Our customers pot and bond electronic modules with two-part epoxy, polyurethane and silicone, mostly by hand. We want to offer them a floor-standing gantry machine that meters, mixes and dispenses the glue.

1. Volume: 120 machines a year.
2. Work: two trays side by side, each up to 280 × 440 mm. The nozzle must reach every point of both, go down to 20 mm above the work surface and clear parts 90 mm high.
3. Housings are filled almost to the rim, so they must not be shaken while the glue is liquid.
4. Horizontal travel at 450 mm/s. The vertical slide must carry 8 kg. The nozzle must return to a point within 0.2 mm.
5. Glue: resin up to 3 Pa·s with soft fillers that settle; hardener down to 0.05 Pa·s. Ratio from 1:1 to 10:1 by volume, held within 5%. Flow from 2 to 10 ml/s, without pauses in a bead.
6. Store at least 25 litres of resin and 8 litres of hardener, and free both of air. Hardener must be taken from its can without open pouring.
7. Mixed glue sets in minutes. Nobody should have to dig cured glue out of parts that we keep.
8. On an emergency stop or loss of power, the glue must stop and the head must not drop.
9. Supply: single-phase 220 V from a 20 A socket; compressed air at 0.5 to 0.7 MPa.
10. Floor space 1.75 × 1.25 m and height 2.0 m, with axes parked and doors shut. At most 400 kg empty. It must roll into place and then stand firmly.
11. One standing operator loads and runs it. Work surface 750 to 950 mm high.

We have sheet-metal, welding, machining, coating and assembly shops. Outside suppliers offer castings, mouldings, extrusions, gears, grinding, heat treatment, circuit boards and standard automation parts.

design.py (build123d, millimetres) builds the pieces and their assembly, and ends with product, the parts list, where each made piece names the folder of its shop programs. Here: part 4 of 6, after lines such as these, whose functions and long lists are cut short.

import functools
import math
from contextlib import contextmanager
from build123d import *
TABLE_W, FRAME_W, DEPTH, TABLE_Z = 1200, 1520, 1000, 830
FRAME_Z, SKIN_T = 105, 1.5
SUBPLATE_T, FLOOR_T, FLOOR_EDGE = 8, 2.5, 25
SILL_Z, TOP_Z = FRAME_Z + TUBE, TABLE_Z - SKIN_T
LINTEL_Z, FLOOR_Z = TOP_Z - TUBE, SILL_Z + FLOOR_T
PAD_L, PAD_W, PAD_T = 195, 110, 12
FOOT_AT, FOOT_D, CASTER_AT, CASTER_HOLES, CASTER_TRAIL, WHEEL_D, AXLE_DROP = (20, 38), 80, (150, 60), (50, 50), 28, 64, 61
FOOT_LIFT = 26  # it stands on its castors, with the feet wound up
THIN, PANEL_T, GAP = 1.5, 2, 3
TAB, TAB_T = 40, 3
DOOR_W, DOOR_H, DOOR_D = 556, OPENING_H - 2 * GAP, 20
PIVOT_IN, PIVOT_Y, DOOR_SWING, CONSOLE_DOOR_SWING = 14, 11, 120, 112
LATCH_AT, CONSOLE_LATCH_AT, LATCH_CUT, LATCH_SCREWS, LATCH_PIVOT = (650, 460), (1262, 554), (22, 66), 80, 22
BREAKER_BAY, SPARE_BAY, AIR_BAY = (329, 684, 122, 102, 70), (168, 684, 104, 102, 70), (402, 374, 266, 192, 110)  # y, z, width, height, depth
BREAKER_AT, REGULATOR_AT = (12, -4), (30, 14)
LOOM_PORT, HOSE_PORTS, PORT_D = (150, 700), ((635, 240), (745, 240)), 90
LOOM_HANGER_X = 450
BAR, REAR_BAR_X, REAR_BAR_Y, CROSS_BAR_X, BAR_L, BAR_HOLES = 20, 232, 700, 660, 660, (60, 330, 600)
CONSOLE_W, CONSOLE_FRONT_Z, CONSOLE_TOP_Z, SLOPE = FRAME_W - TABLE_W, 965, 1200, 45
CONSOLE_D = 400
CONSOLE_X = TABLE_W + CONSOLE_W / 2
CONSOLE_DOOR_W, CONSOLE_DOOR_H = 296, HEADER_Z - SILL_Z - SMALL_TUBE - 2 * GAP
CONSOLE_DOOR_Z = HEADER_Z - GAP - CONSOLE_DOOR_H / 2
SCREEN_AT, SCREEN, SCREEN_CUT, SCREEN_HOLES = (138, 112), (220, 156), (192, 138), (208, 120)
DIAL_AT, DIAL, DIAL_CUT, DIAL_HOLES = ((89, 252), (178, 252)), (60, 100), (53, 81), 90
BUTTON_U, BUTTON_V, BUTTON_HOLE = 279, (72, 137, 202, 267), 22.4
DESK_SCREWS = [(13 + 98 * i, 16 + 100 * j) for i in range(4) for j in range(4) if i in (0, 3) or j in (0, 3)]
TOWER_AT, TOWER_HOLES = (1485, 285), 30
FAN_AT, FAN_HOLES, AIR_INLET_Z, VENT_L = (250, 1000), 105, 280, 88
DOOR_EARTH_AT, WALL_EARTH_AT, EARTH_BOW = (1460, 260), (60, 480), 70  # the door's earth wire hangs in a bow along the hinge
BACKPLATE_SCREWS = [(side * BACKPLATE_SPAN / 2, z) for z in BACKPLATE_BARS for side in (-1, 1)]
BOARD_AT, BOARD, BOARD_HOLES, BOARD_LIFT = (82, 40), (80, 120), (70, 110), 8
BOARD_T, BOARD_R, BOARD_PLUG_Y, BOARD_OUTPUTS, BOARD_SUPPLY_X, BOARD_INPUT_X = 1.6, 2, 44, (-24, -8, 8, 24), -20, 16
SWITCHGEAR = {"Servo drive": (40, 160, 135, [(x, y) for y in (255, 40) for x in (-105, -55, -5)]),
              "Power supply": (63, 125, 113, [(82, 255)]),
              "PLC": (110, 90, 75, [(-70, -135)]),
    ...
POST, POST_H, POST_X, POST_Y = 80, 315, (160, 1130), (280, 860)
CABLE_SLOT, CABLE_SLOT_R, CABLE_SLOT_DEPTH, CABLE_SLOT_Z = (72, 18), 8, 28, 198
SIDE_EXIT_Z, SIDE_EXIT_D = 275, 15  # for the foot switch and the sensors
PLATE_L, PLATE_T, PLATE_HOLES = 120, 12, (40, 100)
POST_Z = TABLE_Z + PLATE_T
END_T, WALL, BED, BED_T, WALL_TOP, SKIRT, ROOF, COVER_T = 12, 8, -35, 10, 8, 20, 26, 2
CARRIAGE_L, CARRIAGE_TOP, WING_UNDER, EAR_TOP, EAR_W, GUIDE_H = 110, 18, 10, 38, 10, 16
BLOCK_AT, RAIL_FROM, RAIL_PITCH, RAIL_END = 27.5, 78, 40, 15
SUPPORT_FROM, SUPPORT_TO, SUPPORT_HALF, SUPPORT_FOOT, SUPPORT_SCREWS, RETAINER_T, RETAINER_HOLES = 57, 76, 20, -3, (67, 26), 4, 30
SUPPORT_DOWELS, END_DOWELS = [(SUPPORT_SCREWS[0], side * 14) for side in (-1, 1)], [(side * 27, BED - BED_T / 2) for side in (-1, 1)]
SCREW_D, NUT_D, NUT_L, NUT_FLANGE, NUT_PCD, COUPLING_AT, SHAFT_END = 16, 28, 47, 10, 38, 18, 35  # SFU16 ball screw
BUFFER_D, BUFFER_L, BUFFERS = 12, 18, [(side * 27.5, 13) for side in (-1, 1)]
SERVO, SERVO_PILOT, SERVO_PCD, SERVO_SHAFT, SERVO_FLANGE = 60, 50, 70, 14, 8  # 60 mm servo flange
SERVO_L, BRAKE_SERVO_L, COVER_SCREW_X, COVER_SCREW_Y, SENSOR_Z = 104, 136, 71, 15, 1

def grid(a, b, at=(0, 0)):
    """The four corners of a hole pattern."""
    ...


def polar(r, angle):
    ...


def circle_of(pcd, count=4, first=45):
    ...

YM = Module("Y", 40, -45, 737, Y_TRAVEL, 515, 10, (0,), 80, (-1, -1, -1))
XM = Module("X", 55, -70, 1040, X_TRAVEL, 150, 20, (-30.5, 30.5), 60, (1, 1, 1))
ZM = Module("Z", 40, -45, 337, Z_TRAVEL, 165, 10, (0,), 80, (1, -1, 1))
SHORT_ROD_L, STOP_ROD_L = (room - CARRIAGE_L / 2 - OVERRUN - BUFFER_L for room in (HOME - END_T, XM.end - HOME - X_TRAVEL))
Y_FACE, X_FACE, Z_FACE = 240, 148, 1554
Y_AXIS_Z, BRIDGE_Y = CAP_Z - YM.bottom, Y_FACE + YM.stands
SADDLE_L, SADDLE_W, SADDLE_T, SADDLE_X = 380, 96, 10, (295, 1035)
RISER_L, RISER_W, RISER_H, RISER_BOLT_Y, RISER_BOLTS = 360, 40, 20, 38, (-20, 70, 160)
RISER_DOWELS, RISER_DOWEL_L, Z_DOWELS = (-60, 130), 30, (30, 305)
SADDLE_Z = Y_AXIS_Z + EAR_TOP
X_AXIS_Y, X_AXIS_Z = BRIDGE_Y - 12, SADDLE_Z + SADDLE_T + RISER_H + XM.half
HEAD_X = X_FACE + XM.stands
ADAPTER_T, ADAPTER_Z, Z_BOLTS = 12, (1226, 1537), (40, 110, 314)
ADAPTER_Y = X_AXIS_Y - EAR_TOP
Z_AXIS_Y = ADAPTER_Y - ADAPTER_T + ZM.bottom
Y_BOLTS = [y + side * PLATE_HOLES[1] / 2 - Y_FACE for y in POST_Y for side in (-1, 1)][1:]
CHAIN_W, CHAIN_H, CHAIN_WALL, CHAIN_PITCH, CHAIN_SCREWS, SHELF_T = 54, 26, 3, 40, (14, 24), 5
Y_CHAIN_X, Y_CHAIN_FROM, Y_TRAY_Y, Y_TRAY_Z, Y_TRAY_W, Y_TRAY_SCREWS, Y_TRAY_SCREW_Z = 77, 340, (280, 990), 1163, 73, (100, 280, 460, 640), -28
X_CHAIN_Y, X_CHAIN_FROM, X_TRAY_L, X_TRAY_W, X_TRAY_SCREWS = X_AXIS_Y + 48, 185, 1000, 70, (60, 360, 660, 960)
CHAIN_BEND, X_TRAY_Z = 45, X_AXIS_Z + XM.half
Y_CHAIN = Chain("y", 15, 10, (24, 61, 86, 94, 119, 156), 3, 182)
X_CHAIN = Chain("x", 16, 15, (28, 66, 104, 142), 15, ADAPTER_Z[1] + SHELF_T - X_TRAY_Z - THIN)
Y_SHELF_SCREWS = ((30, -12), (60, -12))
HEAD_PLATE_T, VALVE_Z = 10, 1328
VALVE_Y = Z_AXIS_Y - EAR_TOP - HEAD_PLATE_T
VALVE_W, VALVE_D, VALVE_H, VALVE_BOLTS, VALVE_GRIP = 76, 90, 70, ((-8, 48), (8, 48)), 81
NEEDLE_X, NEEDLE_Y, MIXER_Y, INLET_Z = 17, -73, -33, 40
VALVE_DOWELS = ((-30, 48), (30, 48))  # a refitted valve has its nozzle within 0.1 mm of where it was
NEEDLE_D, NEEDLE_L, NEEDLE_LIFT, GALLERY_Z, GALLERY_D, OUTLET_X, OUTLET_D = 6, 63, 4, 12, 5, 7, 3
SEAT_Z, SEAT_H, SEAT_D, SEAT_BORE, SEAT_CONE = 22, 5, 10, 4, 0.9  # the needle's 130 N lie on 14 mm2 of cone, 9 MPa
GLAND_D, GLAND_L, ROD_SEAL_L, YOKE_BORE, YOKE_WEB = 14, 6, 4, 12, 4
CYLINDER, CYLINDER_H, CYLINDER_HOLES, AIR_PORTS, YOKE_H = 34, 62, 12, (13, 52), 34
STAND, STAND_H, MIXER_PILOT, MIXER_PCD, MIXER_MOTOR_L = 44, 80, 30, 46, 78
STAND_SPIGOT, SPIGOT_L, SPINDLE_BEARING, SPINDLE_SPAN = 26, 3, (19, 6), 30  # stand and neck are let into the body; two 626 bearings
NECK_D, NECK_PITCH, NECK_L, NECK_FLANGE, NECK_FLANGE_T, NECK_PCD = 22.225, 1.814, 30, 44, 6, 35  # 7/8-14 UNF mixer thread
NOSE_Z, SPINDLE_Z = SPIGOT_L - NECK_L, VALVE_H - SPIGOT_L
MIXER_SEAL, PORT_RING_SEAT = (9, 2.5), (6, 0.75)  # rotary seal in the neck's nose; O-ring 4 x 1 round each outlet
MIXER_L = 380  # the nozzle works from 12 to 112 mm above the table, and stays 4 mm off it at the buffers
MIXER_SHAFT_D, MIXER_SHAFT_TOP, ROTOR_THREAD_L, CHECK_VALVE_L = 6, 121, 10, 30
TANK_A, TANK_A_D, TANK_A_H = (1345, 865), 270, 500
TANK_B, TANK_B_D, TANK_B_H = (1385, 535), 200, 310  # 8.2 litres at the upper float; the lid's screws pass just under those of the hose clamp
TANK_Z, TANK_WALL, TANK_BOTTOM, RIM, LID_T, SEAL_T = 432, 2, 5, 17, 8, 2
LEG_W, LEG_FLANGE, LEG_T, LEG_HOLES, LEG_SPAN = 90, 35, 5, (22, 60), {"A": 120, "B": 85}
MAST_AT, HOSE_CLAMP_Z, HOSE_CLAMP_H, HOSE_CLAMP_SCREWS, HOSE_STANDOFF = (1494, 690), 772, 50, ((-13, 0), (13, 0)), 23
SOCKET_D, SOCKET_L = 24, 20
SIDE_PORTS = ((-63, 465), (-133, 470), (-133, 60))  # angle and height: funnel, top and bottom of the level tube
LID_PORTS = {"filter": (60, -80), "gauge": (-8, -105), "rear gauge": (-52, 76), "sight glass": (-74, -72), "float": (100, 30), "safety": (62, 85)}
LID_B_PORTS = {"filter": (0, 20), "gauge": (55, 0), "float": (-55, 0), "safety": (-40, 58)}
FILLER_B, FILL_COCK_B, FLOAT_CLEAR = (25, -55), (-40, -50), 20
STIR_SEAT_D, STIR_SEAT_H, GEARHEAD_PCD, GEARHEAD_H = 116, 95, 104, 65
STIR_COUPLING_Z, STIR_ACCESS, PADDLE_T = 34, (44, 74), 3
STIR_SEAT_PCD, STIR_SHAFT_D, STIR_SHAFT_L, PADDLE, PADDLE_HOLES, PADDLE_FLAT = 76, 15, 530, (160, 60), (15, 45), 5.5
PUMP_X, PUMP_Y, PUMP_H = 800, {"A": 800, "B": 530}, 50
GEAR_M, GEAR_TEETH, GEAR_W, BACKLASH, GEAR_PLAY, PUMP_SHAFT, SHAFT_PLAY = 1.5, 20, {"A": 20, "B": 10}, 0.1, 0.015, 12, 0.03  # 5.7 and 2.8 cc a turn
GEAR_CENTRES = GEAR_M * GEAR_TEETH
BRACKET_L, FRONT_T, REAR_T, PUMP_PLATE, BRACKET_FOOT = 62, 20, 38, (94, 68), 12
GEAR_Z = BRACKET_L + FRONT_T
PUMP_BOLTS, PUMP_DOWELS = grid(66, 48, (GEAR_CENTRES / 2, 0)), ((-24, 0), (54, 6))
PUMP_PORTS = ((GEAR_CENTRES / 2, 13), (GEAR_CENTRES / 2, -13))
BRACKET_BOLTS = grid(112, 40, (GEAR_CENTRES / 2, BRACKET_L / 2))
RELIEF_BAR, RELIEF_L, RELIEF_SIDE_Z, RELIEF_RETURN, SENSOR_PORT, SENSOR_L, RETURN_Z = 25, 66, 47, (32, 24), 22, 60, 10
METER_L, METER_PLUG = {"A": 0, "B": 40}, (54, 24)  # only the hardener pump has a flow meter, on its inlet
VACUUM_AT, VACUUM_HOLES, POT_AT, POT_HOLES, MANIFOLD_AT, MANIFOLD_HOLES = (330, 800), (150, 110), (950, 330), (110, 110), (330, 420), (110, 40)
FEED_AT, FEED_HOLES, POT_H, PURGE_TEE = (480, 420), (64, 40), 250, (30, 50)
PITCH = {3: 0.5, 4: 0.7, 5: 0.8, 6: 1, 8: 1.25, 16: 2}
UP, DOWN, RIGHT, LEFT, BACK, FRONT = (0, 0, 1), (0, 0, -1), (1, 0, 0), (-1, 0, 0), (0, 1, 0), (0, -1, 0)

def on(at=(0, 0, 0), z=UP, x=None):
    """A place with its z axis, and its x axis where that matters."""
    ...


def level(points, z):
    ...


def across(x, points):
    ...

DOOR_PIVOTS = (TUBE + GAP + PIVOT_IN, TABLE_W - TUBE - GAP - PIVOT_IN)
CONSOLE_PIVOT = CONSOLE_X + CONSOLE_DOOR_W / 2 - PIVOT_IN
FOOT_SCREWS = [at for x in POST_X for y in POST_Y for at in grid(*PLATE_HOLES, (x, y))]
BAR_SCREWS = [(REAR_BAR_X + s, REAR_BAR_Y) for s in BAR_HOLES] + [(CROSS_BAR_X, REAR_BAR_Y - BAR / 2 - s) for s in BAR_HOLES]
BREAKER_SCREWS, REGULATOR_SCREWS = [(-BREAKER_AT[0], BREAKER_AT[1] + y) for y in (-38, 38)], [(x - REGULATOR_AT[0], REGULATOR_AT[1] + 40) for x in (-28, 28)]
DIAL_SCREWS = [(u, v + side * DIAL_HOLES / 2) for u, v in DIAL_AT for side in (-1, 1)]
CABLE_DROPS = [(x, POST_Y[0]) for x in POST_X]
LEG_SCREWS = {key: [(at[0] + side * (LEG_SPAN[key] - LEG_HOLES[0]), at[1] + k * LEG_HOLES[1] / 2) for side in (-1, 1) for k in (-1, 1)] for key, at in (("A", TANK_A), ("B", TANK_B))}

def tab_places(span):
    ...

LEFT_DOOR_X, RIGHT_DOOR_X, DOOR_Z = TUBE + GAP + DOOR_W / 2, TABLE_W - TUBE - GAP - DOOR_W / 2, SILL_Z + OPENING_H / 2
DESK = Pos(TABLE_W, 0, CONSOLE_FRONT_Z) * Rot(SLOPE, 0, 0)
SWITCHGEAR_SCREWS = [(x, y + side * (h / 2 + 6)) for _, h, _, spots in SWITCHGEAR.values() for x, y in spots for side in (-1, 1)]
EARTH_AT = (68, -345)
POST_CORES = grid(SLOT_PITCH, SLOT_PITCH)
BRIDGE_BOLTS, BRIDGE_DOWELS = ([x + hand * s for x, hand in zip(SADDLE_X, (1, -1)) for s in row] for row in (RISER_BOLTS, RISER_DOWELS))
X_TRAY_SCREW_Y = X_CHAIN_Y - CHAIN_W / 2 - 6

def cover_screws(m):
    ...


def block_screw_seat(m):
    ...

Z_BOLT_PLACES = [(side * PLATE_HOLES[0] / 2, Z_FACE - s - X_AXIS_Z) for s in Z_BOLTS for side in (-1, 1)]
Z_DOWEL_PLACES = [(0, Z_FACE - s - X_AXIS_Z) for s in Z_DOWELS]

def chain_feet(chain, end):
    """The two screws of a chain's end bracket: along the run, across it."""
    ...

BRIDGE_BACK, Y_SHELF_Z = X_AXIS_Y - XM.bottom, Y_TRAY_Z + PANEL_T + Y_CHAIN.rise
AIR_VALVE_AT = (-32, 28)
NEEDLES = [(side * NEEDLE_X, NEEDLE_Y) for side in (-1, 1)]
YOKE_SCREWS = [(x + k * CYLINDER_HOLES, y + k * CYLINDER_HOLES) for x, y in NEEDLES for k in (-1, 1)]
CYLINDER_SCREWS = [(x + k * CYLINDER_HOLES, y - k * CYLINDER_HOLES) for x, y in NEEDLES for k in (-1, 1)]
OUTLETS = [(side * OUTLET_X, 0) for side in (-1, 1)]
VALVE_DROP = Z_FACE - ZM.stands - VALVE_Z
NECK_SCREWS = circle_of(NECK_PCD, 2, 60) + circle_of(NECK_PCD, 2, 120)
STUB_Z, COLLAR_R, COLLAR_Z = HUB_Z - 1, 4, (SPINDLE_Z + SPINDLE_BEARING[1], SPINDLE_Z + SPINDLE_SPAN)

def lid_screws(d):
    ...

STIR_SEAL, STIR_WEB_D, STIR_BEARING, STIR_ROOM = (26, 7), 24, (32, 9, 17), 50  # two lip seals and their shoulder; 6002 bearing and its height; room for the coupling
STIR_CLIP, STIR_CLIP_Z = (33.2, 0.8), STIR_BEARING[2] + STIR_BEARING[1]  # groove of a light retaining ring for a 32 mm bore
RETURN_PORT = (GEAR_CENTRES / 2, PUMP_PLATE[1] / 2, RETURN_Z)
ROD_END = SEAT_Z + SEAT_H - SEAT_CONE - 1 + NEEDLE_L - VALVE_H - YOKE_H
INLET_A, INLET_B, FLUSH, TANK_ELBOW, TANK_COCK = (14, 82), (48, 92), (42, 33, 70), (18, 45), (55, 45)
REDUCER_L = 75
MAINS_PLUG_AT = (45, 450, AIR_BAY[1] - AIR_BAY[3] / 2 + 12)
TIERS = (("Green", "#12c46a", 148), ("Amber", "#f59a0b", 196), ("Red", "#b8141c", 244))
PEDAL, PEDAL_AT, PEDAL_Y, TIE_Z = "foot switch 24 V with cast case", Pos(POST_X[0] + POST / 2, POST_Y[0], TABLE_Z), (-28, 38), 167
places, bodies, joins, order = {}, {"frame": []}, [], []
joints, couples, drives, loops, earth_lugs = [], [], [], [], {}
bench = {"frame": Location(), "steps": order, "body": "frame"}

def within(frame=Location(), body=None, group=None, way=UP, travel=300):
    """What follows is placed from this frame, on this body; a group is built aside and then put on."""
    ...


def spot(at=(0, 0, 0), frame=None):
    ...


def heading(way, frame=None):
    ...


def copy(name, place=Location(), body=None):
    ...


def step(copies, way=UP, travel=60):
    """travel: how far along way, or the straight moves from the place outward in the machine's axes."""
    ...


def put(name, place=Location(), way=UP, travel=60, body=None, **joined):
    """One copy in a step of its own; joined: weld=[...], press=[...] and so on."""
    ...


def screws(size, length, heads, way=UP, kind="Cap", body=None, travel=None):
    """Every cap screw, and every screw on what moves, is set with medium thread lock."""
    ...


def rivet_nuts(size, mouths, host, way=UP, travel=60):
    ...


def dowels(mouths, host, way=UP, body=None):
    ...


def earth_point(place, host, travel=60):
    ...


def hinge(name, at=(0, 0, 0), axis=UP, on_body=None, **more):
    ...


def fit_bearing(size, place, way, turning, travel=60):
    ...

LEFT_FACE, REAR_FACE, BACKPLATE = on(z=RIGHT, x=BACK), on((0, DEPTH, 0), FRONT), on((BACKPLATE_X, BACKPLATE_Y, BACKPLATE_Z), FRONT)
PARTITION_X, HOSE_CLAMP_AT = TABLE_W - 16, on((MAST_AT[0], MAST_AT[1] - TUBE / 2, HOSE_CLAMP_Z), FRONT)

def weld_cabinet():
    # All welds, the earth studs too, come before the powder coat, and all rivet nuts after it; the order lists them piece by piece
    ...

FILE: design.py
def fit_running_gear():
    under, corners = FRAME_Z - PAD_T, ("front left", "rear left", "front right", "rear right")
    inset = lambda at: grid(FRAME_W - 2 * at[0], DEPTH - 2 * at[1], (FRAME_W / 2, DEPTH / 2))
    for corner, (x, y), trail in zip(corners, inset(CASTER_AT), (200, 0, 185, 180)):
        fork, wheel = f"{corner} castor", f"{corner} wheel"
        with within(Pos(x, y, under)):
            step([copy("Castor plate"), copy("Castor fork", Rot(0, 0, trail), fork), copy("Castor wheel", Rot(0, 0, trail), wheel)], DOWN)
            for u, v in grid(*CASTER_HOLES):  # the fork is swung aside for the key
                screws(6, 12, [(u, v, -3)], DOWN, travel=[[0, 0, -13], [2 * u, 2 * v, 0], [0, 0, -90]])
            hinge(fork, (0, 0, -10))
            hinge(wheel, (*polar(CASTER_TRAIL, trail), -AXLE_DROP), (*polar(1, trail + 90), 0), fork)
    for corner, (x, y), plate in zip(corners, inset(FOOT_AT), (1, 3, 2, 4)):
        foot = f"{corner} foot"
        with within(Pos(x, y, FOOT_LIFT), foot, group=foot, way=DOWN, travel=50):
            step([copy("Levelling foot"), copy("Foot pad")])
            nut = put("Foot nut", Pos(0, 0, under - 8 - FOOT_LIFT))
        # The floor ends this range; four more turns lift the castors clear, and the nut is then run up again
        joints.append({"name": foot, "type": "screw", "on": "frame", "moves": foot, "at": [x, y, under], "axis": list(DOWN), "pitch": PITCH[16],
                       "range": [0, 360 * FOOT_LIFT / PITCH[16]], "holds_by": [nut, f"Corner pad-{plate}"]})


def fit_switchgear():
    for x, ports, way in ((PARTITION_X + THIN, (LOOM_PORT, *HOSE_PORTS), LEFT), (TABLE_W, (LOOM_PORT,), RIGHT), (LOOM_HANGER_X, (LOOM_PORT,), RIGHT)):
        step([copy("Large grommet", on((x, y, z), way)) for y, z in ports], way, 10)
    step([copy("Grommet", on((CONSOLE_X + x, CONSOLE_D - THIN, 1000), BACK)) for x in (-30, 0, 30)], BACK, 10)
    with within(on((FRAME_W - THIN, *FAN_AT), LEFT)):
        put("Fan", travel=[[-120, 0, 0], [0, -400, 200]])
        screws(4, 10, level(grid(FAN_HOLES, FAN_HOLES), -THIN), DOWN, "Button")
    with within(Pos(*TOWER_AT, CONSOLE_TOP_Z)):
        step([copy("Tower light"), *[copy(f"{tier} lens", Pos(0, 0, z)) for tier, _, z in TIERS]])
        screws(3, 8, level(grid(TOWER_HOLES, TOWER_HOLES), -THIN), DOWN, "Button", travel=[[0, 0, -60], [-100, 0, 0], [0, -400, 0]])
    with within(BACKPLATE, group="backplate", travel=420):
        plate = put("Backplate")
        rivet_nuts(4, level(SWITCHGEAR_SCREWS + [EARTH_AT], PANEL_T), plate)
        rivet_nuts(3, level(grid(*BOARD_HOLES, BOARD_AT), PANEL_T), plate)
        for name, (_, _, _, spots) in SWITCHGEAR.items():
            step([copy(name, Pos(x, y, PANEL_T)) for x, y in spots])
        screws(4, 12, level(SWITCHGEAR_SCREWS, PANEL_T + 2), kind="Button")
        put("Earth lock washer", Pos(*EARTH_AT, PANEL_T))
        put("Earth lug", Pos(*EARTH_AT, PANEL_T + 0.5))
        screws(4, 12, level([EARTH_AT], PANEL_T + 1.5), kind="Button")
        step([copy("Board spacer", Pos(x, y, PANEL_T)) for x, y in grid(*BOARD_HOLES, BOARD_AT)])
        put("Output board", Pos(*BOARD_AT, PANEL_T + BOARD_LIFT))
        screws(3, 6, level(grid(*BOARD_HOLES, BOARD_AT), PANEL_T + BOARD_LIFT + BOARD_T), kind="Button")
    with within(BACKPLATE):
        screws(5, 12, level(BACKPLATE_SCREWS, PANEL_T), kind="Button", travel=420)


def fit_desk():
    with within(DESK):
        rivet_nuts(3, level(DESK_SCREWS, 0), "Console hood-1")
    with within(DESK, group="control plate", travel=120):
        plate = put("Control plate")
        earth_point(on((36, 215, 0), DOWN), plate)
        rivet_nuts(3, level(DIAL_SCREWS, PANEL_T), plate)
        put("Touch screen", Pos(*SCREEN_AT, PANEL_T))
        screws(3, 6, level(grid(*SCREEN_HOLES, SCREEN_AT), 0), DOWN, "Button")
        step([copy(f"{load} controller", Pos(u, v, PANEL_T)) for load, (u, v) in zip(("Stirrer", "Mixer"), DIAL_AT)], travel=100)
        screws(3, 12, level(DIAL_SCREWS, PANEL_T + 4), kind="Button")
        for v, parts in zip(BUTTON_V, (("Emergency stop", "Stop mushroom"), ("Push button", "Reset cap"), ("Push button", "Flush cap"), ("Push button", "Start cap"))):
            step([copy(name, Pos(BUTTON_U, v, PANEL_T)) for name in parts])
        step([copy("Button nut", on((BUTTON_U, v, 0), DOWN)) for v in BUTTON_V], DOWN)
    with within(DESK):
        screws(3, 10, level(DESK_SCREWS, PANEL_T), kind="Button")


PUMPS = {key: on((PUMP_X, y, FLOOR_Z + PUMP_H), RIGHT, BACK) for key, y in PUMP_Y.items()}


def fit_pump(key):
    driven, idler, rotor, width = f"pump {key}", f"pump {key} idler", f"pump {key} rotor", GEAR_W[key]
    back = GEAR_Z + width + REAR_T
    with within(PUMPS[key], group=f"metering pump {key}", way=BACK, travel=100):
        bracket = put("Pump bracket")
        with within(group=f"pump {key} front"):
            plate = put("Pump front plate", Pos(0, 0, BRACKET_L))
            put("Pump seal", Pos(0, 0, BRACKET_L), DOWN, press=[plate])
            for at in PUMP_DOWELS:
                put("Pump dowel", Pos(*at, BRACKET_L - 5), press=[plate])
        shafts = []
        for body, name, place in ((driven, "Pump drive shaft", Location()), (idler, "Long idler shaft" if key == "A" else "Pump idler shaft", Pos(GEAR_CENTRES, 0, 0) * Rot(0, 0, 180 / GEAR_TEETH))):
            with within(place, body, group=f"{body} gear", travel=90):
                shafts.append(put(name))
                put("Key", way=RIGHT)
                put(f"Pump {key} gear", Pos(0, 0, GEAR_Z + GEAR_PLAY))
        put(f"Pump {key} case", Pos(0, 0, GEAR_Z))
        put("Pump rear plate", Pos(0, 0, GEAR_Z + width))
        screws(6, width + 70, level(PUMP_BOLTS, back))
        if METER_L[key]:
            put("Flow meter", Pos(*PUMP_PORTS[0], back))
        put("Hose union", Pos(*PUMP_PORTS[0], back + METER_L[key]))
        put("Hose union", Pos(0, 0, GEAR_Z + width) * on(RETURN_PORT, BACK), BACK)
        with within(Pos(*PUMP_PORTS[1], back)):
            put("Relief valve")
            put("Hose union", Pos(0, 0, RELIEF_L))
            put("Pressure sensor", on((-SENSOR_PORT, 0, RELIEF_SIDE_Z), LEFT), LEFT)
        hub = put("Coupling", Pos(0, 0, COUPLING_AT), DOWN, body=driven, clamp=shafts[:1])
        _, fast, slow = step([copy("Reducer"), copy("Reducer input", body=rotor), copy("Reducer output", body=driven)], DOWN)
        screws(5, 16, level(circle_of(SERVO_PCD), -SERVO_FLANGE), DOWN)
        seat = Pos(0, 0, -REDUCER_L) * Rot(0, 0, 45) * Rot(0, -90, 0)
        motor = step([copy("Servo motor", seat), copy("Servo rotor", seat, rotor)], DOWN)
        screws(5, 16, level(circle_of(SERVO_PCD, 4, 0), -REDUCER_L - SERVO_FLANGE), DOWN, travel=130)
        put("Hole plug", on((0, PUMP_PLATE[1] / 2, COUPLING_AT + 15), BACK), BACK, press=[bracket])
    joins.extend([[hub, slow, "clamp"], [fast, motor[1], "clamp"]])
    with within(PUMPS[key]):
        screws(6, 25, [(x, BRACKET_FOOT - PUMP_H, z) for x, z in BRACKET_BOLTS], BACK, travel=110)
        hinge(driven, (0, 0, GEAR_Z))
        hinge(idler, (GEAR_CENTRES, 0, GEAR_Z))
        hinge(rotor, (0, 0, -REDUCER_L))
    couples.append({"follows": idler, "drive": driven, "ratio": -1, "between": [f"Pump {key} gear-2", f"Pump {key} gear-1"]})
    couples.append({"follows": rotor, "drive": driven, "ratio": 10, "between": [fast, slow], "unit": True})
    drives.append({"joint": driven, "by": motor, "rated": 11.4, "peak": 25, "speed": 1560})


def fit_cabinet_gear():
    for name, at, pattern in (("Vacuum pump", VACUUM_AT, grid(*VACUUM_HOLES)), ("Solvent pot", POT_AT, grid(*POT_HOLES)[::3]),
                              ("Air manifold", MANIFOLD_AT, grid(*MANIFOLD_HOLES)[::3]), ("Feed regulator", FEED_AT, grid(*FEED_HOLES)[::3])):
        with within(Pos(*at, FLOOR_Z)):
            put(name)
            screws(5, 16, level(pattern, 4), kind="Button", travel=270)
    put("Purge tee", Pos(POT_AT[0] + 30, POT_AT[1], FLOOR_Z + POT_H))


LID_Z = {"A": TANK_Z + TANK_A_H + 2 * LID_T + SEAL_T, "B": TANK_Z + TANK_B_H + 2 * LID_T + SEAL_T}
SIDE_SOCKETS = [Pos(*TANK_A, TANK_Z) * on((*polar(TANK_A_D / 2 - 2 * TANK_WALL, angle), z), (*polar(1, angle), 0), (*polar(1, angle + 90), 0)) for angle, z in SIDE_PORTS]
OUTLET_DROP = SOCKET_L + 0.5


def fit_stirrer():
    with within(group="stirrer seat"):
        seat = put("Stirrer seat")
        for lip in (UP, DOWN):  # back to back, with grease between: the upper holds the vacuum, the lower the feed air
            put("Stirrer seal", on((0, 0, STIR_SEAL[1]), lip), DOWN, press=[seat])
        inner, _ = fit_bearing(6002, Pos(0, 0, STIR_BEARING[2]), UP, "stirrer", 100)
        put("Stirrer circlip", Pos(0, 0, STIR_CLIP_Z + 0.1), travel=100, snap=[seat])
    screws(6, 20, level(circle_of(STIR_SEAT_PCD), -LID_T - SEAL_T), DOWN)
    with within(on((0, 0, STIR_COUPLING_Z + 24 - STIR_SHAFT_L), FRONT, UP), "stirrer"):
        shaft = put("Stirrer shaft", way=LEFT, travel=90, press=[inner])
        put("Stirrer paddle", Pos(0, 0, PADDLE_FLAT))
        screws(5, 16, [(x, 0, PADDLE_FLAT + PADDLE_T) for x in PADDLE_HOLES])
    hub = put("Stirrer coupling", Pos(0, 0, STIR_COUPLING_Z), travel=80, body="stirrer", clamp=[shaft])
    motor = step([copy("Stirrer motor", Pos(0, 0, STIR_SEAT_H)), copy("Stirrer motor output", Pos(0, 0, STIR_SEAT_H), "stirrer")])
    screws(6, 80, level(circle_of(GEARHEAD_PCD), STIR_SEAT_H + GEARHEAD_H))
    for z in STIR_ACCESS:
        put("Hole plug", on((0, STIR_SEAT_D / 2 - 1.2, z), BACK), BACK, press=[seat])
    joins.append([hub, motor[1], "clamp"])
    hinge("stirrer")
    drives.append({"joint": "stirrer", "by": motor, "rated": 12, "peak": 15, "speed": 330})


def fit_tank(key, at, d, height):
    with within(group=f"tank {key}", way=RIGHT, travel=400):
        with within(Pos(*at, TANK_Z)):
            bottom = put(f"Tank {key} bottom", Pos(0, 0, -TANK_BOTTOM))
            put("Tank socket", Pos(0, 0, -OUTLET_DROP), DOWN, weld=[bottom])
            shell = put(f"Tank {key} shell", weld=[bottom])
            put(f"Tank {key} rim", Pos(0, 0, height), weld=[shell])
            for side in (-1, 1):
                put("Tank leg", on((side * LEG_SPAN[key], 0, FLOOR_Z - TANK_Z), (-side, 0, 0), (0, -side, 0)), DOWN, weld=[bottom])
        if key == "A":
            for place in SIDE_SOCKETS:
                with within(place):
                    put("Tank socket", weld=[shell])
            for place, turn in zip(SIDE_SOCKETS[1:], (180, 0)):
                with within(place):
                    put("Tank elbow", Pos(0, 0, SOCKET_L) * Rot(0, 0, turn))
        put("Tank cock", on((*at, TANK_Z - OUTLET_DROP), DOWN, RIGHT if key == "A" else LEFT), DOWN)
    screws(6, 20, level(LEG_SCREWS[key], FLOOR_Z + LEG_T))
    with within(Pos(*at, LID_Z[key])):
        put(f"Tank {key} gasket", Pos(0, 0, -LID_T - SEAL_T), RIGHT, 400)
        with within(group=f"lid {key}", travel=height):
            put(f"Tank {key} lid", Pos(0, 0, -LID_T))
            ports = LID_PORTS if key == "A" else LID_B_PORTS
            if key == "A":
                put("Stirrer gasket")
                with within(Pos(0, 0, SEAL_T)):
                    fit_stirrer()
                put("Sight glass", Pos(*ports["sight glass"], 0) * Rot(0, 0, -135))
            else:
                put("Tank cock", Pos(*FILL_COCK_B, 0) * Rot(0, 0, 90))
                put("Filler plug", Pos(*FILLER_B, 0))
            put("Safety valve", Pos(*ports["safety"], 0))
            put("Vacuum trap", Pos(*ports["filter"], 0))
            for port, facing in (("gauge", 190), ("rear gauge", 120))[:2 if key == "A" else 1]:
                step([copy(name, Pos(*ports[port], 0) * Rot(0, 0, facing)) for name in ("Tank gauge", "Tank gauge dial")], travel=15)
            put("Long float switch" if key == "A" else "Float switch", on((*ports["float"], -LID_T), DOWN), DOWN)
        screws(6, 16, level(lid_screws(d), 0))
    if key == "A":
        with within(SIDE_SOCKETS[0]):
            step([copy(name, Pos(0, 0, SOCKET_L)) for name in ("Funnel swivel", "Filling funnel")])


def fit_table():
    put("Table skin", Pos(0, 0, TOP_Z))
    for x, y in CABLE_DROPS:
        put("Table grommet", Pos(x, y, TOP_Z - SUBPLATE_T), DOWN, 15, press=["Subplate-1"])
    for x in POST_X:
        for y in POST_Y:
            with within(Pos(x, y, POST_Z), group=f"post at {x}, {y}"):
                with within(on(z=LEFT if x == POST_X[0] else FRONT, x=UP)):
                    column = put("Front post" if y == POST_Y[0] else "Rear post")
                    if y == POST_Y[0]:
                        put("Slot grommet", Pos(CABLE_SLOT_Z, 0, POST / 2), press=[column])
                        put("Post grommet", Pos(SIDE_EXIT_Z, 0, -POST / 2), DOWN, press=[column])
                for z, way in ((0, DOWN), (POST_H, UP)):
                    with within(on((0, 0, z), way)):
                        put("Post plate")
                        screws(8, 20, level(POST_CORES, PLATE_T - 8.2))
    screws(6, 20, level(FOOT_SCREWS, POST_Z))
    put("Locating bar", Pos(REAR_BAR_X, REAR_BAR_Y, TABLE_Z + BAR / 2))
    put("Locating bar", Pos(CROSS_BAR_X, REAR_BAR_Y - BAR / 2, TABLE_Z + BAR / 2) * Rot(0, 0, -90))
    step([copy("Washer M6", Pos(x, y, TABLE_Z + BAR / 2)) for x, y in BAR_SCREWS])
    screws(6, 20, level(BAR_SCREWS, TABLE_Z + BAR / 2 + 1.6))


def build_module(m, moving, turning, plate, roll=0):
    """Rails, slider, screw, bearings, coupling, motor, sensors and cover."""
    wide, z = "X " if m.twin else "", "Z " if m is ZM else ""
    put(f"{m.axis} base")
    step([copy(f"{m.axis} rail", Pos(0, y, BED)) for y in m.rails])
    screws(m.rail_thread, 12, level(m.rail_screws, BED + 5))
    for at in (BLOCK_AT, -BLOCK_AT):
        step([copy("Guide block" if m.twin else "Wide guide block", Pos(m.stands + at, y, BED), moving) for y in m.rails], LEFT, m.stands + 70)
    with within(Pos(m.stands, 0, 0), moving, group=f"{turning} slider"):
        dowels(level(m.ear_dowels, EAR_TOP), put(f"{wide}slider".capitalize()))
    screws(m.rail_thread, m.block_screw, [(m.stands + x, y, block_screw_seat(m)) for x, y in m.block_screws], body=moving)
    with within(group=f"{turning} support"):
        dowels(level(SUPPORT_DOWELS, BED), put("Bearing housing"), DOWN)
        for s in (8, 0):
            fit_bearing(7001, on((SUPPORT_FROM + s, 0, 0), RIGHT), LEFT, turning)
        put("Bearing retainer", on((SUPPORT_FROM, 0, 0), LEFT), LEFT)
        screws(3, 10, across(SUPPORT_FROM - RETAINER_T, grid(RETAINER_HOLES, RETAINER_HOLES)), LEFT)
    screws(5, 40, [(SUPPORT_SCREWS[0], side * SUPPORT_SCREWS[1], SUPPORT_FOOT) for side in (-1, 1)])
    nut_at = m.stands + CARRIAGE_L / 2
    spindle, nut = step([copy(f"{m.axis} ball screw", body=turning), copy(f"{m.axis} ball nut", Pos(nut_at, 0, 0), moving)], RIGHT, m.length)
    screws(5, 16, across(nut_at + NUT_FLANGE, circle_of(NUT_PCD)), RIGHT, "Button", moving)
    put("Locknut", on((SUPPORT_FROM, 0, 0), LEFT), LEFT, body=turning)
    # The locknut clamps both 7001 inner rings against the screw's shoulder.
    hub = put("Coupling", on((COUPLING_AT, 0, 0), RIGHT), LEFT, body=turning, clamp=[spindle])
    floating = fit_bearing(6000, on((m.end, 0, 0), RIGHT), RIGHT, turning)[0]
    with within(Pos(m.end, 0, 0), group=f"{turning} end", way=RIGHT):
        dowels(across(0, END_DOWELS), put(f"{wide}end plate".capitalize()), LEFT)
        if m.twin:
            step([copy("Stop rod", on(at, LEFT)) for at in across(0, BUFFERS)], LEFT)
        step([copy("Long buffer", on(at, LEFT)) for at in across(-STOP_ROD_L * m.twin, BUFFERS)], LEFT)
    screws(4, 20, across(m.length, m.end_screws), RIGHT)
    with within(group=f"{turning} motor end", way=LEFT):
        dowels(across(END_T, END_DOWELS), put(plate), RIGHT)
        for name, x in (("Short stop rod", END_T), ("Long buffer", END_T + SHORT_ROD_L)):
            step([copy(name, on(at, RIGHT)) for at in across(x, BUFFERS)], RIGHT)
    screws(4, 20, across(0, m.end_screws), LEFT)
    motor = step([copy(f"{z}servo motor".capitalize(), Rot(roll, 0, 0)), copy(f"{z}servo rotor".capitalize(), body=turning)], LEFT)
    screws(5, 20, across(-SERVO_FLANGE, circle_of(SERVO_PCD)), LEFT, travel=160)
    for x, side in m.sensors:
        with within(on((x, side * m.half, SENSOR_Z), (0, side, 0))):
            put("Limit sensor")
            screws(3, 12, [(k, 0, 8) for k in (-7, 7)])
    put(f"{m.axis} cover")
    screws(3, 8, cover_screws(m), kind="Button")
    joins.extend([[hub, motor[1], "clamp"], [floating, spindle, "press"]])
    hinge(turning, (SUPPORT_FROM, 0, 0), RIGHT)
    axis, thrust_n = m.axis.lower(), round(1.27 * 0.9 * 2000 * math.pi / m.lead)
    if not any(joint["name"] == axis for joint in joints):
        joints.append({"name": axis, "type": "slide", "on": bench["body"], "moves": moving, "at": spot((m.stands, 0, 0)), "axis": heading(RIGHT), "range": m.range})
    couples.append({"follows": turning, "drive": axis, "ratio": -360 / m.lead, "between": [spindle, nut], "unit": True})
    drives.append({"joint": axis, "by": motor, "rated": thrust_n, "peak": 3 * thrust_n, "speed": 300 if m is ZM else 500, "brake": m is ZM})


Y_MODULES = [on((x, Y_FACE, Y_AXIS_Z), UP, BACK) for x in POST_X]
X_MODULE, Z_MODULE, VALVE = on((X_FACE, X_AXIS_Y, X_AXIS_Z), FRONT), on((HEAD_X, Z_AXIS_Y, Z_FACE), FRONT, DOWN), Pos(HEAD_X, VALVE_Y, VALVE_Z)
Y_CHAIN_AT, X_CHAIN_AT = on((Y_CHAIN_X, Y_CHAIN_FROM, Y_TRAY_Z + PANEL_T), UP, BACK), Pos(X_CHAIN_FROM, X_CHAIN_Y, X_TRAY_Z + THIN)


def fit_gantry():
    """The left module is levelled as the datum. The dowelled bridge sets the right one parallel, whose screws are tightened last."""
    for place, side, roll in zip(Y_MODULES, ("left", "right"), (0, -90)):
        with within(place, group=f"{side} Y module"):
            build_module(YM, "bridge", f"{side} y screw", "Black motor plate", roll)
        with within(place):
            screws(6, 20, [(x, k * PLATE_HOLES[0] / 2, YM.bottom - PLATE_T) for x in Y_BOLTS for k in (-1, 1)], DOWN)
    for name, x, post_x, turn in zip(("Left saddle", "Right saddle"), SADDLE_X, POST_X, (0, 180)):
        with within(Pos(0, BRIDGE_Y, SADDLE_Z), "bridge"):
            put(name, Pos(x, 0, 0))
            screws(5, 16, [(post_x + u, s, SADDLE_T - 5.5) for s, u in YM.ear_screws])
            with within(Pos(x, 0, SADDLE_T + RISER_H / 2) * Rot(0, turn, 0), group=f"riser at {x}", way=DOWN if turn else UP):
                riser = put("Riser")
                for s in RISER_DOWELS:
                    put("Riser dowel", Pos(s, RISER_BOLT_Y, -RISER_DOWEL_L / 2), press=[riser])
    with within(X_MODULE, "bridge", group="X module", way=BACK):
        build_module(XM, "carriage", "x screw", "X motor plate")
    screws(6, 40, [(x, BRIDGE_Y + RISER_BOLT_Y, SADDLE_Z) for x in BRIDGE_BOLTS], DOWN, body="bridge")
    adapter = on((HEAD_X, ADAPTER_Y, X_AXIS_Z), FRONT)
    with within(adapter, "carriage"):
        with within(group="adapter"):
            dowels(level(Z_DOWEL_PLACES, ADAPTER_T), put("Z adapter"))
        screws(5, 16, level(XM.ear_screws, ADAPTER_T - 6))
    with within(Z_MODULE, "carriage", group="Z module"):
        build_module(ZM, "head", "z screw", "Motor plate", -90)
    with within(adapter, "carriage"):
        screws(6, 16, level(Z_BOLT_PLACES, 5), DOWN)


def fit_chains():
    tray = put("Y chain tray", Pos(POST_X[0] - YM.half, 0, Y_TRAY_Z), LEFT)
    rivet_nuts(3, [(Y_CHAIN_X + u, Y_CHAIN_FROM + s, Y_TRAY_Z + PANEL_T) for s, u in chain_feet(Y_CHAIN, 0)], tray)
    screws(4, 8, [(POST_X[0] - YM.half - PANEL_T, Y_FACE + s, Y_AXIS_Z + Y_TRAY_SCREW_Z) for s in Y_TRAY_SCREWS], LEFT, "Button")
    with within(body="bridge"):
        put("Y chain shelf", on((X_FACE, BRIDGE_BACK, Y_SHELF_Z), DOWN, LEFT), BACK)
        screws(4, 10, [(X_FACE + x, BRIDGE_BACK + SHELF_T, X_AXIS_Z + u) for x, u in Y_SHELF_SCREWS], BACK, "Button")
        put("X chain tray", Pos(X_FACE, X_CHAIN_Y, X_TRAY_Z))
        screws(4, 8, [(X_FACE + x, X_TRAY_SCREW_Y, X_TRAY_Z + THIN) for x in X_TRAY_SCREWS], kind="Button")
    with within(Pos(HEAD_X, ADAPTER_Y, ADAPTER_Z[1]), "carriage"):
        put("X chain shelf")
        screws(4, 12, [(x, -ADAPTER_T / 2, SHELF_T) for x in (-30, 30)], kind="Button")
        put("Head air valve", Pos(*AIR_VALVE_AT, SHELF_T))
        screws(3, 8, [(AIR_VALVE_AT[0] + x, AIR_VALVE_AT[1], SHELF_T + 3) for x in (-18, 18)], kind="Button")
    for chain, place, fixed, moving in ((Y_CHAIN, Y_CHAIN_AT, "frame", "bridge"), (X_CHAIN, X_CHAIN_AT, "bridge", "carriage")):
        seats = [Pos(s, 0, h + CHAIN_H / 2) * Rot(0, -turn, 0) for (s, h), turn in zip(chain.pins, chain.headings())]
        carriers = [*[fixed] * chain.lying, *[f"{chain.axis} chain {k}" for k in chain.bends()], moving]
        names = ["Drag chain fixed end", *["Drag chain link"] * (len(seats) - 2), "Drag chain moving end"]
        chain.links = [(body, place * seat) for body, seat in zip(carriers, seats)]
        with within(place):
            links = [copy(*link) for link in zip(names, seats, carriers)]
            order.extend({"put": [link], "in_place": "opened"} for link in links)  # the cheeks spring open over the pins
            for end in (0, -1):
                screws(3, 8 if end else 12 if chain is Y_CHAIN else 10, level(chain_feet(chain, end), chain.pins[end][1] + CHAIN_WALL), kind="Button", body=carriers[end])
                put("Chain cable clamp", seats[end] * Pos(CHAIN_PITCH / 2, 0, 0) * Rot(0, 180 * end, 0), body=carriers[end], clamp=[links[end]])
            for k, bent in chain.bends().items():
                hinge(carriers[k], tuple(seats[k].position), FRONT, carriers[k - 1], range=[-bent - (k > chain.lying), CHAIN_BEND - bent], limp=True)
            loops.append({"between": carriers[-2:], "at": spot(tuple(seats[-1].position)), "axis": heading(FRONT)})

def fit_head():
    with within(on((HEAD_X, VALVE_Y + HEAD_PLATE_T, Z_FACE - ZM.stands), FRONT), "head"):
        with within(group="head plate"):
            dowels([(x, z - VALVE_DROP, HEAD_PLATE_T) for x, z in VALVE_DOWELS], put("Head plate"))
        screws(5, 20, [(u, s, HEAD_PLATE_T) for s, u in ZM.ear_screws])
    neck = on((0, MIXER_Y, SPIGOT_L), DOWN)
    with within(VALVE, "head", group="mixing valve", way=FRONT):
        body = put("Valve body")
        step([copy("Gallery plug", on((x, -VALVE_D, GALLERY_Z), FRONT)) for x, _ in NEEDLES], FRONT)
        put("Gallery plug", on((-VALVE_W / 2, MIXER_Y, GALLERY_Z), LEFT), LEFT)
        for x, y in NEEDLES:
            put("Valve seat", Pos(x, y, SEAT_Z), press=[body])
            put("Needle seal", on((x, y, VALVE_H - GLAND_L), DOWN), press=[body])
            put("Needle guide", Pos(x, y, VALVE_H - GLAND_L), press=[body])
        put("Valve yoke", Pos(0, 0, VALVE_H))
        screws(4, 35, level(YOKE_SCREWS, VALVE_H + YOKE_H - 5))
        for key, (x, y) in zip("AB", NEEDLES):
            needle = f"needle {key}"
            with within(Pos(x, y, VALVE_H + YOKE_H), group=f"actuator {key}", travel=100):
                cylinder = step([copy("Valve cylinder"), copy("Valve piston", body=needle)])
                put("Valve needle", Pos(0, 0, ROD_END - NEEDLE_L), DOWN, body=needle)
                step([copy("Air elbow", on((0, -CYLINDER / 2, z), FRONT) * Rot(0, 0, -35)) for z in AIR_PORTS], FRONT)
                joints.append({"name": needle, "type": "slide", "on": "head", "moves": needle, "at": spot(), "axis": list(UP), "range": [0, NEEDLE_LIFT]})
                drives.append({"joint": needle, "by": cylinder, "rated": 130, "peak": 180, "speed": 100})
        screws(4, 70, level(CYLINDER_SCREWS, VALVE_H + YOKE_H + CYLINDER_H))
        with within(Pos(0, MIXER_Y, 0)):
            with within(group="mixer spindle", travel=130):
                shaft = put("Mixer shaft", body="mixer")
                inners = [fit_bearing(626, Pos(0, 0, SPINDLE_Z), DOWN, "mixer", 120)[0]]
                put("Bearing spacer", Pos(0, 0, COLLAR_Z[0]))
                inners.append(fit_bearing(626, Pos(0, 0, COLLAR_Z[1]), UP, "mixer")[0])
                stand = put("Mixer stand", Pos(0, 0, VALVE_H))
            screws(4, 35, level(circle_of(MIXER_PCD, 2, 135), VALVE_H + 28))
            hub = put("Mixer coupling", Pos(0, 0, MIXER_SHAFT_TOP - 10), body="mixer", clamp=[shaft])
            motor = step([copy("Mixer motor", Pos(0, 0, VALVE_H + STAND_H)), copy("Mixer motor rotor", Pos(0, 0, VALVE_H + STAND_H), "mixer")], travel=110)
            screws(4, 12, level(circle_of(MIXER_PCD, 2), VALVE_H + STAND_H + 5))
            for side in (-1, 1):
                put("Hole plug", on((side * STAND / 2, 0, VALVE_H + 53), (side, 0, 0)), (side, 0, 0), press=[stand])
            joins.extend([*([inner, shaft, "press"] for inner in inners), [hub, motor[1], "clamp"]])
            hinge("mixer", (0, 0, VALVE_H), DOWN)
            drives.append({"joint": "mixer", "by": motor, "rated": 0.32, "peak": 0.9, "speed": 18000})
        step([copy("Mixer O-ring", Pos(x, MIXER_Y, SPIGOT_L + PORT_RING_SEAT[1] / 2)) for x, _ in OUTLETS], DOWN)
        with within(neck, group="neck", travel=60):
            nose = put("Mixer neck")
            put("Mixer seal", Pos(0, 0, NECK_L - MIXER_SEAL[1]), press=[nose])
        with within(neck):
            screws(3, 12, level(NECK_SCREWS, NECK_FLANGE_T))
        put("Resin inlet", on((-VALVE_W / 2, NEEDLE_Y, INLET_Z), LEFT, FRONT), LEFT)
        put("Hardener inlet", on((VALVE_W / 2, NEEDLE_Y, INLET_Z), RIGHT, BACK), RIGHT)
        put("Flush check valve", on((VALVE_W / 2, MIXER_Y, GALLERY_Z), RIGHT), RIGHT)
        with within(on((VALVE_W / 2 + CHECK_VALVE_L, MIXER_Y, GALLERY_Z), RIGHT, BACK)):
            cock = step([copy("Flush valve"), copy("Flush lever", body="flush lever")])
            hinge("flush lever", (-10, FLUSH[1], FLUSH[0]), LEFT, range=[0, 90], holds_by=cock)
    with within(VALVE, "head"):
        screws(5, 90, [(x, -VALVE_GRIP, z) for x, z in VALVE_BOLTS], FRONT)
        with within(neck * Pos(0, 0, NECK_L), group="mixer in its jacket", travel=[[0, 0, -25], [0, -DEPTH, 0]]):
            step([copy("Mixer rotor", body="mixer"), copy("Mixer tube")])
            put("Mixer nut", travel=MIXER_L + 15)


def bay_place(sizes):
    return on((THIN + sizes[4], *sizes[:2]), LEFT, FRONT)


def close_cabinet():
    with within(group="left panel", way=LEFT):
        panel = put("Left panel", LEFT_FACE)
        for name, sizes in (("Breaker bay", BREAKER_BAY), ("Spare bay", SPARE_BAY), ("Air bay", AIR_BAY)):
            put(name, bay_place(sizes), RIGHT, weld=[panel])
        with within(bay_place(BREAKER_BAY)):
            earth_point(on(z=DOWN), "Breaker bay-1")
            rivet_nuts(3, level(BREAKER_SCREWS, THIN), "Breaker bay-1", travel=90)
            step([copy("Grommet", Pos(42, y, 0)) for y in (-25, 25)], travel=90)
            step([copy(name, Pos(-BREAKER_AT[0], BREAKER_AT[1], THIN)) for name in ("Main breaker", "Breaker toggle")], travel=90)
            screws(3, 12, level(BREAKER_SCREWS, THIN + 3), kind="Button")
        with within(bay_place(AIR_BAY)):
            rivet_nuts(3, level(REGULATOR_SCREWS, THIN), "Air bay-1", travel=130)
            put("Grommet", Pos(-105, REGULATOR_AT[1], 0), travel=130)
            put("Cord gland", Pos(90, -55, THIN), travel=130)
            put("Gland nut", on((90, -55, 0), DOWN), DOWN)
            step([copy(name, Pos(-REGULATOR_AT[0], REGULATOR_AT[1], THIN)) for name in ("Air regulator", "Regulator dial")], travel=130)
            screws(3, 12, level(REGULATOR_SCREWS, THIN + 3), kind="Button")
    with within(on((TABLE_W / 2 - 18, DOOR_D + 0.5, DOOR_Z), FRONT)):
        put("Door magnet")
        screws(4, 8, [(0, 0, -TAB_T)], DOWN, "Button")
    for name, x, z, h, pivot, swing, latch, handle in (("Left door", LEFT_DOOR_X, DOOR_Z, DOOR_H, DOOR_PIVOTS[0], DOOR_SWING, None, None),
                                                       ("Right door", RIGHT_DOOR_X, DOOR_Z, DOOR_H, DOOR_PIVOTS[1], DOOR_SWING, LATCH_AT, "Raised latch handle"),
                                                       ("Console door", CONSOLE_X, CONSOLE_DOOR_Z, CONSOLE_DOOR_H, CONSOLE_PIVOT, CONSOLE_DOOR_SWING, CONSOLE_LATCH_AT, "Latch handle")):
        leaf, catch, sill, lintel = name.lower(), name.lower() + " latch", z - h / 2 - GAP, z + h / 2 + GAP
        put("Pivot washer", Pos(pivot, PIVOT_Y, sill), FRONT)
        with within(body=leaf, group=leaf, way=FRONT):
            sheet = put(name, on((x, 0, z), BACK, LEFT))
            if x > TABLE_W:
                earth_point(on((DOOR_EARTH_AT[0], THIN, DOOR_EARTH_AT[1]), BACK, UP), sheet)
            if latch:
                with within(on((latch[0], 0, latch[1]), FRONT)):
                    unit = step([copy("Latch housing"), copy(handle, body=catch), copy("Latch button")])[:2]
                    screws(3, 5, [(0, side * LATCH_SCREWS / 2, -THIN) for side in (-1, 1)], DOWN, "Button")
                    hinge(catch, (0, LATCH_PIVOT, 0), range=[0, 90], holds_by=unit)
        way_in = [[-15, 100, 0], [0, 0, 1200]]
        for seat, way in ((sill, UP), (lintel, DOWN)):
            from_behind = [[(x - pivot) / 2, 100, 0], [0, 0, z - seat], [0, DEPTH, 0]]
            put("Pivot screw", on((pivot, PIVOT_Y, seat), way), travel=[[0, 0, 25 * way[2]], *(way_in if x > TABLE_W else from_behind)])
        if latch:
            with within(on((latch[0], 0, latch[1]), FRONT), catch):
                put("Latch cam", way=DOWN, travel=[[0, 20, 0], [80, 0, 0], *way_in] if x > TABLE_W else 20)
                screws(4, 8, [(0, LATCH_PIVOT, -26.5)], DOWN, "Button", travel=[[0, 20, 0], *way_in] if x > TABLE_W else 20)
        # Open, a door stays where the hand leaves it, and bears 70 N at its edge against the stop. Shut, its latch holds it; the left door has a magnet instead.
        hinge(leaf, (pivot, PIVOT_Y, z), UP if latch else DOWN, range=[0, swing], holds_by="hand", **({"after": {catch: 90}} if latch else {}))
    put("Mains plug", Pos(*MAINS_PLUG_AT), LEFT, 100, rests=["Air bay-1"])
    put("Rear panel", REAR_FACE, BACK)
    for face, span in ((LEFT_FACE, DEPTH), (REAR_FACE, TABLE_W)):
        with within(face):
            screws(5, 12, level(tab_places(span), 0), DOWN, "Button")
    with within(PEDAL_AT):
        pedal = step([copy("Foot switch"), copy("Foot switch treadle")], FRONT, 120)
        tie = copy("Cable tie")
    order.append({"put": [tie], "in_place": "tied"})
    joins.extend([[tie, "Front post-1", "tie"], [tie, pedal[1], "tie"]])


weld_cabinet()
fit_running_gear()
fit_switchgear()
fit_pump("A")
fit_pump("B")
fit_cabinet_gear()
fit_tank("B", TANK_B, TANK_B_D, TANK_B_H)
fit_tank("A", TANK_A, TANK_A_D, TANK_A_H)
put("Drip tray", Pos(TANK_B[0] - 2, (TANK_A[1] + TANK_B[1]) / 2 - 10, FLOOR_Z), BACK, 600, rests=["Tank deck-1"])
with within(HOSE_CLAMP_AT):
    put("Hose clamp", way=RIGHT)
    screws(5, 60, level(HOSE_CLAMP_SCREWS, HOSE_CLAMP_H))
fit_table()
fit_gantry()
fit_head()
fit_chains()
close_cabinet()
fit_desk()



# 220 V, 11.4 A in work and 19.8 A with every load at its rating: 20 A plug, cord (3 x 2.5), gland, main breaker (C20, 30 mA), fused terminal strip.
#   From there to the power supply, through its relay to the vacuum pump, and through both contactors in series (25 A, 2.5 mm2) to the second fused strip.
#   That gives each of the six servo drives (2.8 A, 9 A peak) and the two speed controllers a lead of its own (1 mm2, 10 A fuse). All peaks at once, 57 A, stay under the breaker's 100 A.
# 24 V, 10 A: power supply to PLC, motion controller, safety relay and fan; through the PLC to touch screen, tower light and pressure sensors; through the safety relay to the output board.
# Earth: the cord's third core to the terminal strip; a wire each to backplate, frame, breaker bay and control plate. Each motor has an earth core.
#   A fine-stranded wire (2.5 mm2) bridges the console door's hinge, from a stud on the welded console's right wall.
# Servo drives 1 to 6: left Y, right Y, X, Z, pump A, pump B; each motor has a power cable (4 x 0.75) and an encoder cable.
# Output board, 0.3 A a channel, worked by the PLC: Z brake (two more cores in the Z power cable), head air valve (in the head's signal cable), flush air, purge air.
# Speed controllers: stirrer motor; mixer motor, by way of the terminal strip, started by the PLC.
# PLC: floats, pressure sensors, foot switch, start and flush buttons, tower light, vacuum relay, the safety relay's signal contact.
# Motion controller: four home and eight limit sensors, and the flow meter, by which it corrects pump B's speed. The leads of a module's sensors are drawn as one cable
# The emergency stop opens both channels of the safety relay. At once the motion controller brakes all drives and the output board loses its supply, so the Z brake holds
#   and the air shuts the needles; 0.1 s later safe torque off and both contactors drop. The reset button, in series with their mirror contacts, sets the relay again.
# Tanks: each is degassed through its own trap and pump head. For dosing its cock is turned to 1 bar of feed air; the resin's suction line (bore 12) loses 0.5 bar of that.
# Glue: 8 cc/s of 3 Pa s resin takes about 12 bar and 1.1 N m. Either pressure sensor stops both pumps above 20 bar, or if its line stays slack in a shot.
#   The relief valves open at 25 bar: 2.3 N m on pump A, 1.1 N m on pump B, 15 MPa in the mixer tube. The drives trip at 3 N m, which spares the key of a seized pump.
# Flush: air drives solvent from the pot through the purge tee and the flush valve into the mixer; purge air then blows it dry by the same tube.
cables = []
CORD, CLEAR, PTFE_TUBE, EARTH, SAFE = "black rubber", "clear", "white plastic", "#7fb800 plastic", "yellow plastic"


def bent(d, *corners, body="frame"):
    """A run through corners, each rounded to a radius of over three diameters."""
    points = [Vector(c) for c in corners]
    ways = [(b - a).normalized() for a, b in zip(points, points[1:])]
    run = [(points[0], ways[0])]
    for corner, before, after in zip(points[1:], ways, ways[1:]):
        reach = 3.3 * d * math.tan(math.radians(before.get_angle(after)) / 2)
        run += [(corner - before * reach, before), (corner + after * reach, after)] if reach > 1 else [(corner, (before + after).normalized())]
    return [[body, [round(v, 2) for v in at], [round(v, 4) for v in way]] for at, way in [*run, (points[-1], ways[-1])]]


def hung(body, *spots, start=None, end=None):
    """A smooth, free run through points."""
    points = [Vector(s) for s in spots]
    chords = [(b - a).normalized() for a, b in zip(points, points[1:])]
    ways = [Vector(start or chords[0]), *[a + b for a, b in zip(chords, chords[1:])], Vector(end or chords[-1])]
    return [[body, list(at), [round(v, 4) for v in way.normalized()]] for at, way in zip(points, ways)]


def lay(d, *runs, finish=CORD):
    cables.append({"d": d, "finish": finish, "through": [point for run in runs for point in run]})


def wire(d, *corners, body="frame", finish=CORD):
    lay(d, bent(d, *corners, body=body), finish=finish)


def terminal(name, k=0, row=1, along=0):
    """A plug on the face of a piece of switchgear."""
    if name == "Output board":
        return spot((BOARD_AT[0] + along, BOARD_AT[1] + row * BOARD_PLUG_Y, PANEL_T + BOARD_LIFT + BOARD_T + 7), BACKPLATE)
    _, h, depth, spots = SWITCHGEAR[name]
    return spot((spots[k][0] + along, spots[k][1] + row * 0.3 * h, PANEL_T + depth), BACKPLATE)


def jumper(d, a, b, lead=0, finish=CORD):
    y = min(a[1], b[1]) - 3.6 * d - lead
    wire(d, a, (a[0], y, a[2]), (b[0], y, b[2]), b, finish=finish)


port_slots = [(LOOM_PORT[0] + 10 * i, LOOM_PORT[1] + 10 * j) for j in (-1, 0, 1, 2, -2, 3) for i in (-2, -1, 0, 1, 2)]


def from_console(plug):
    """Corners from a plug through the grommets in the console's wall and the partition."""
    y, z = port_slots.pop(0)
    return [plug, (plug[0], y, plug[2]), (1236, y, z), (1120, y, z)] if abs(plug[2] - z) < 80 else [plug, (plug[0], y, plug[2]), (plug[0], y, z), (1120, y, z)]


def up_left_post(plug, k):
    """On under the table, up the front left post and out of its slot."""
    start, (row, side) = from_console(plug), divmod(k, 2)
    x, y, z = POST_X[0] + 5.6 * (row - 2.5), POST_Y[0] + 6.4 * (side - 0.5), start[-1][2]
    knee = POST_Z + CABLE_SLOT_Z - 36 + 2 * row
    return [*start, (400, y, z), (x, y, z), (x, y, knee), (POST_X[0] - 52, y, knee + x - POST_X[0] + 52)]


def out_beside(plug, k, x):
    """Up the same post, and out of the hole in its right face."""
    *run, (rises_x, y, _), _ = up_left_post(plug, k)
    return [*run, (rises_x, y, POST_Z + SIDE_EXIT_Z), (x, y, POST_Z + SIDE_EXIT_Z)]


def up_right_post(plug, k):
    start = from_console(plug)
    x, z, knee = POST_X[1], start[-1][2], POST_Z + CABLE_SLOT_Z - 46 + 4 * k
    y = POST_Y[0] + 8 * (k - 1)
    return [*start, (x, y, z), (x, y, knee), (x, y - 62, knee + 62)]


def in_chain(chain, lane):
    return [[body, spot((CHAIN_PITCH / 2, lane, 0), seat), heading(RIGHT, seat)] for body, seat in [chain.links[0], *chain.links[chain.lying - 1:]]]


def servo_plug(frame, encoder, length=SERVO_L, out=0):
    return spot((13 - length, SERVO / 2 + 11 + out, 0) if encoder else (41 - length, SERVO / 2 + 13 + out, 0), frame)


def sensor_end(m, frame, k, end, out=0):
    x, side = m.sensors[k]
    return spot((x + end * (12.5 + out), side * (m.half + 4), SENSOR_Z), frame)


def relief_valve(key):
    return PUMPS[key] * Pos(*PUMP_PORTS[1], GEAR_Z + GEAR_W[key] + REAR_T)


def hose_tie(body, at, way, wide, thick):
    """A nylon tie round hoses that lie side by side in y."""
    frame = on(at, way, Vector(BACK) - Vector(way).normalized() * Vector(way).normalized().Y)
    rim = [polar(1, 45 * k) for k in range(9)]
    lay(2, [[body, spot((c * (wide / 2 + 1), s * (thick / 2 + 1), 0), frame), heading(tuple(Vector(-s * wide, c * thick).normalized()), frame)] for c, s in rim], finish=PTFE_TUBE)


POWER, ENCODER, SENSE = 6, 5, 3
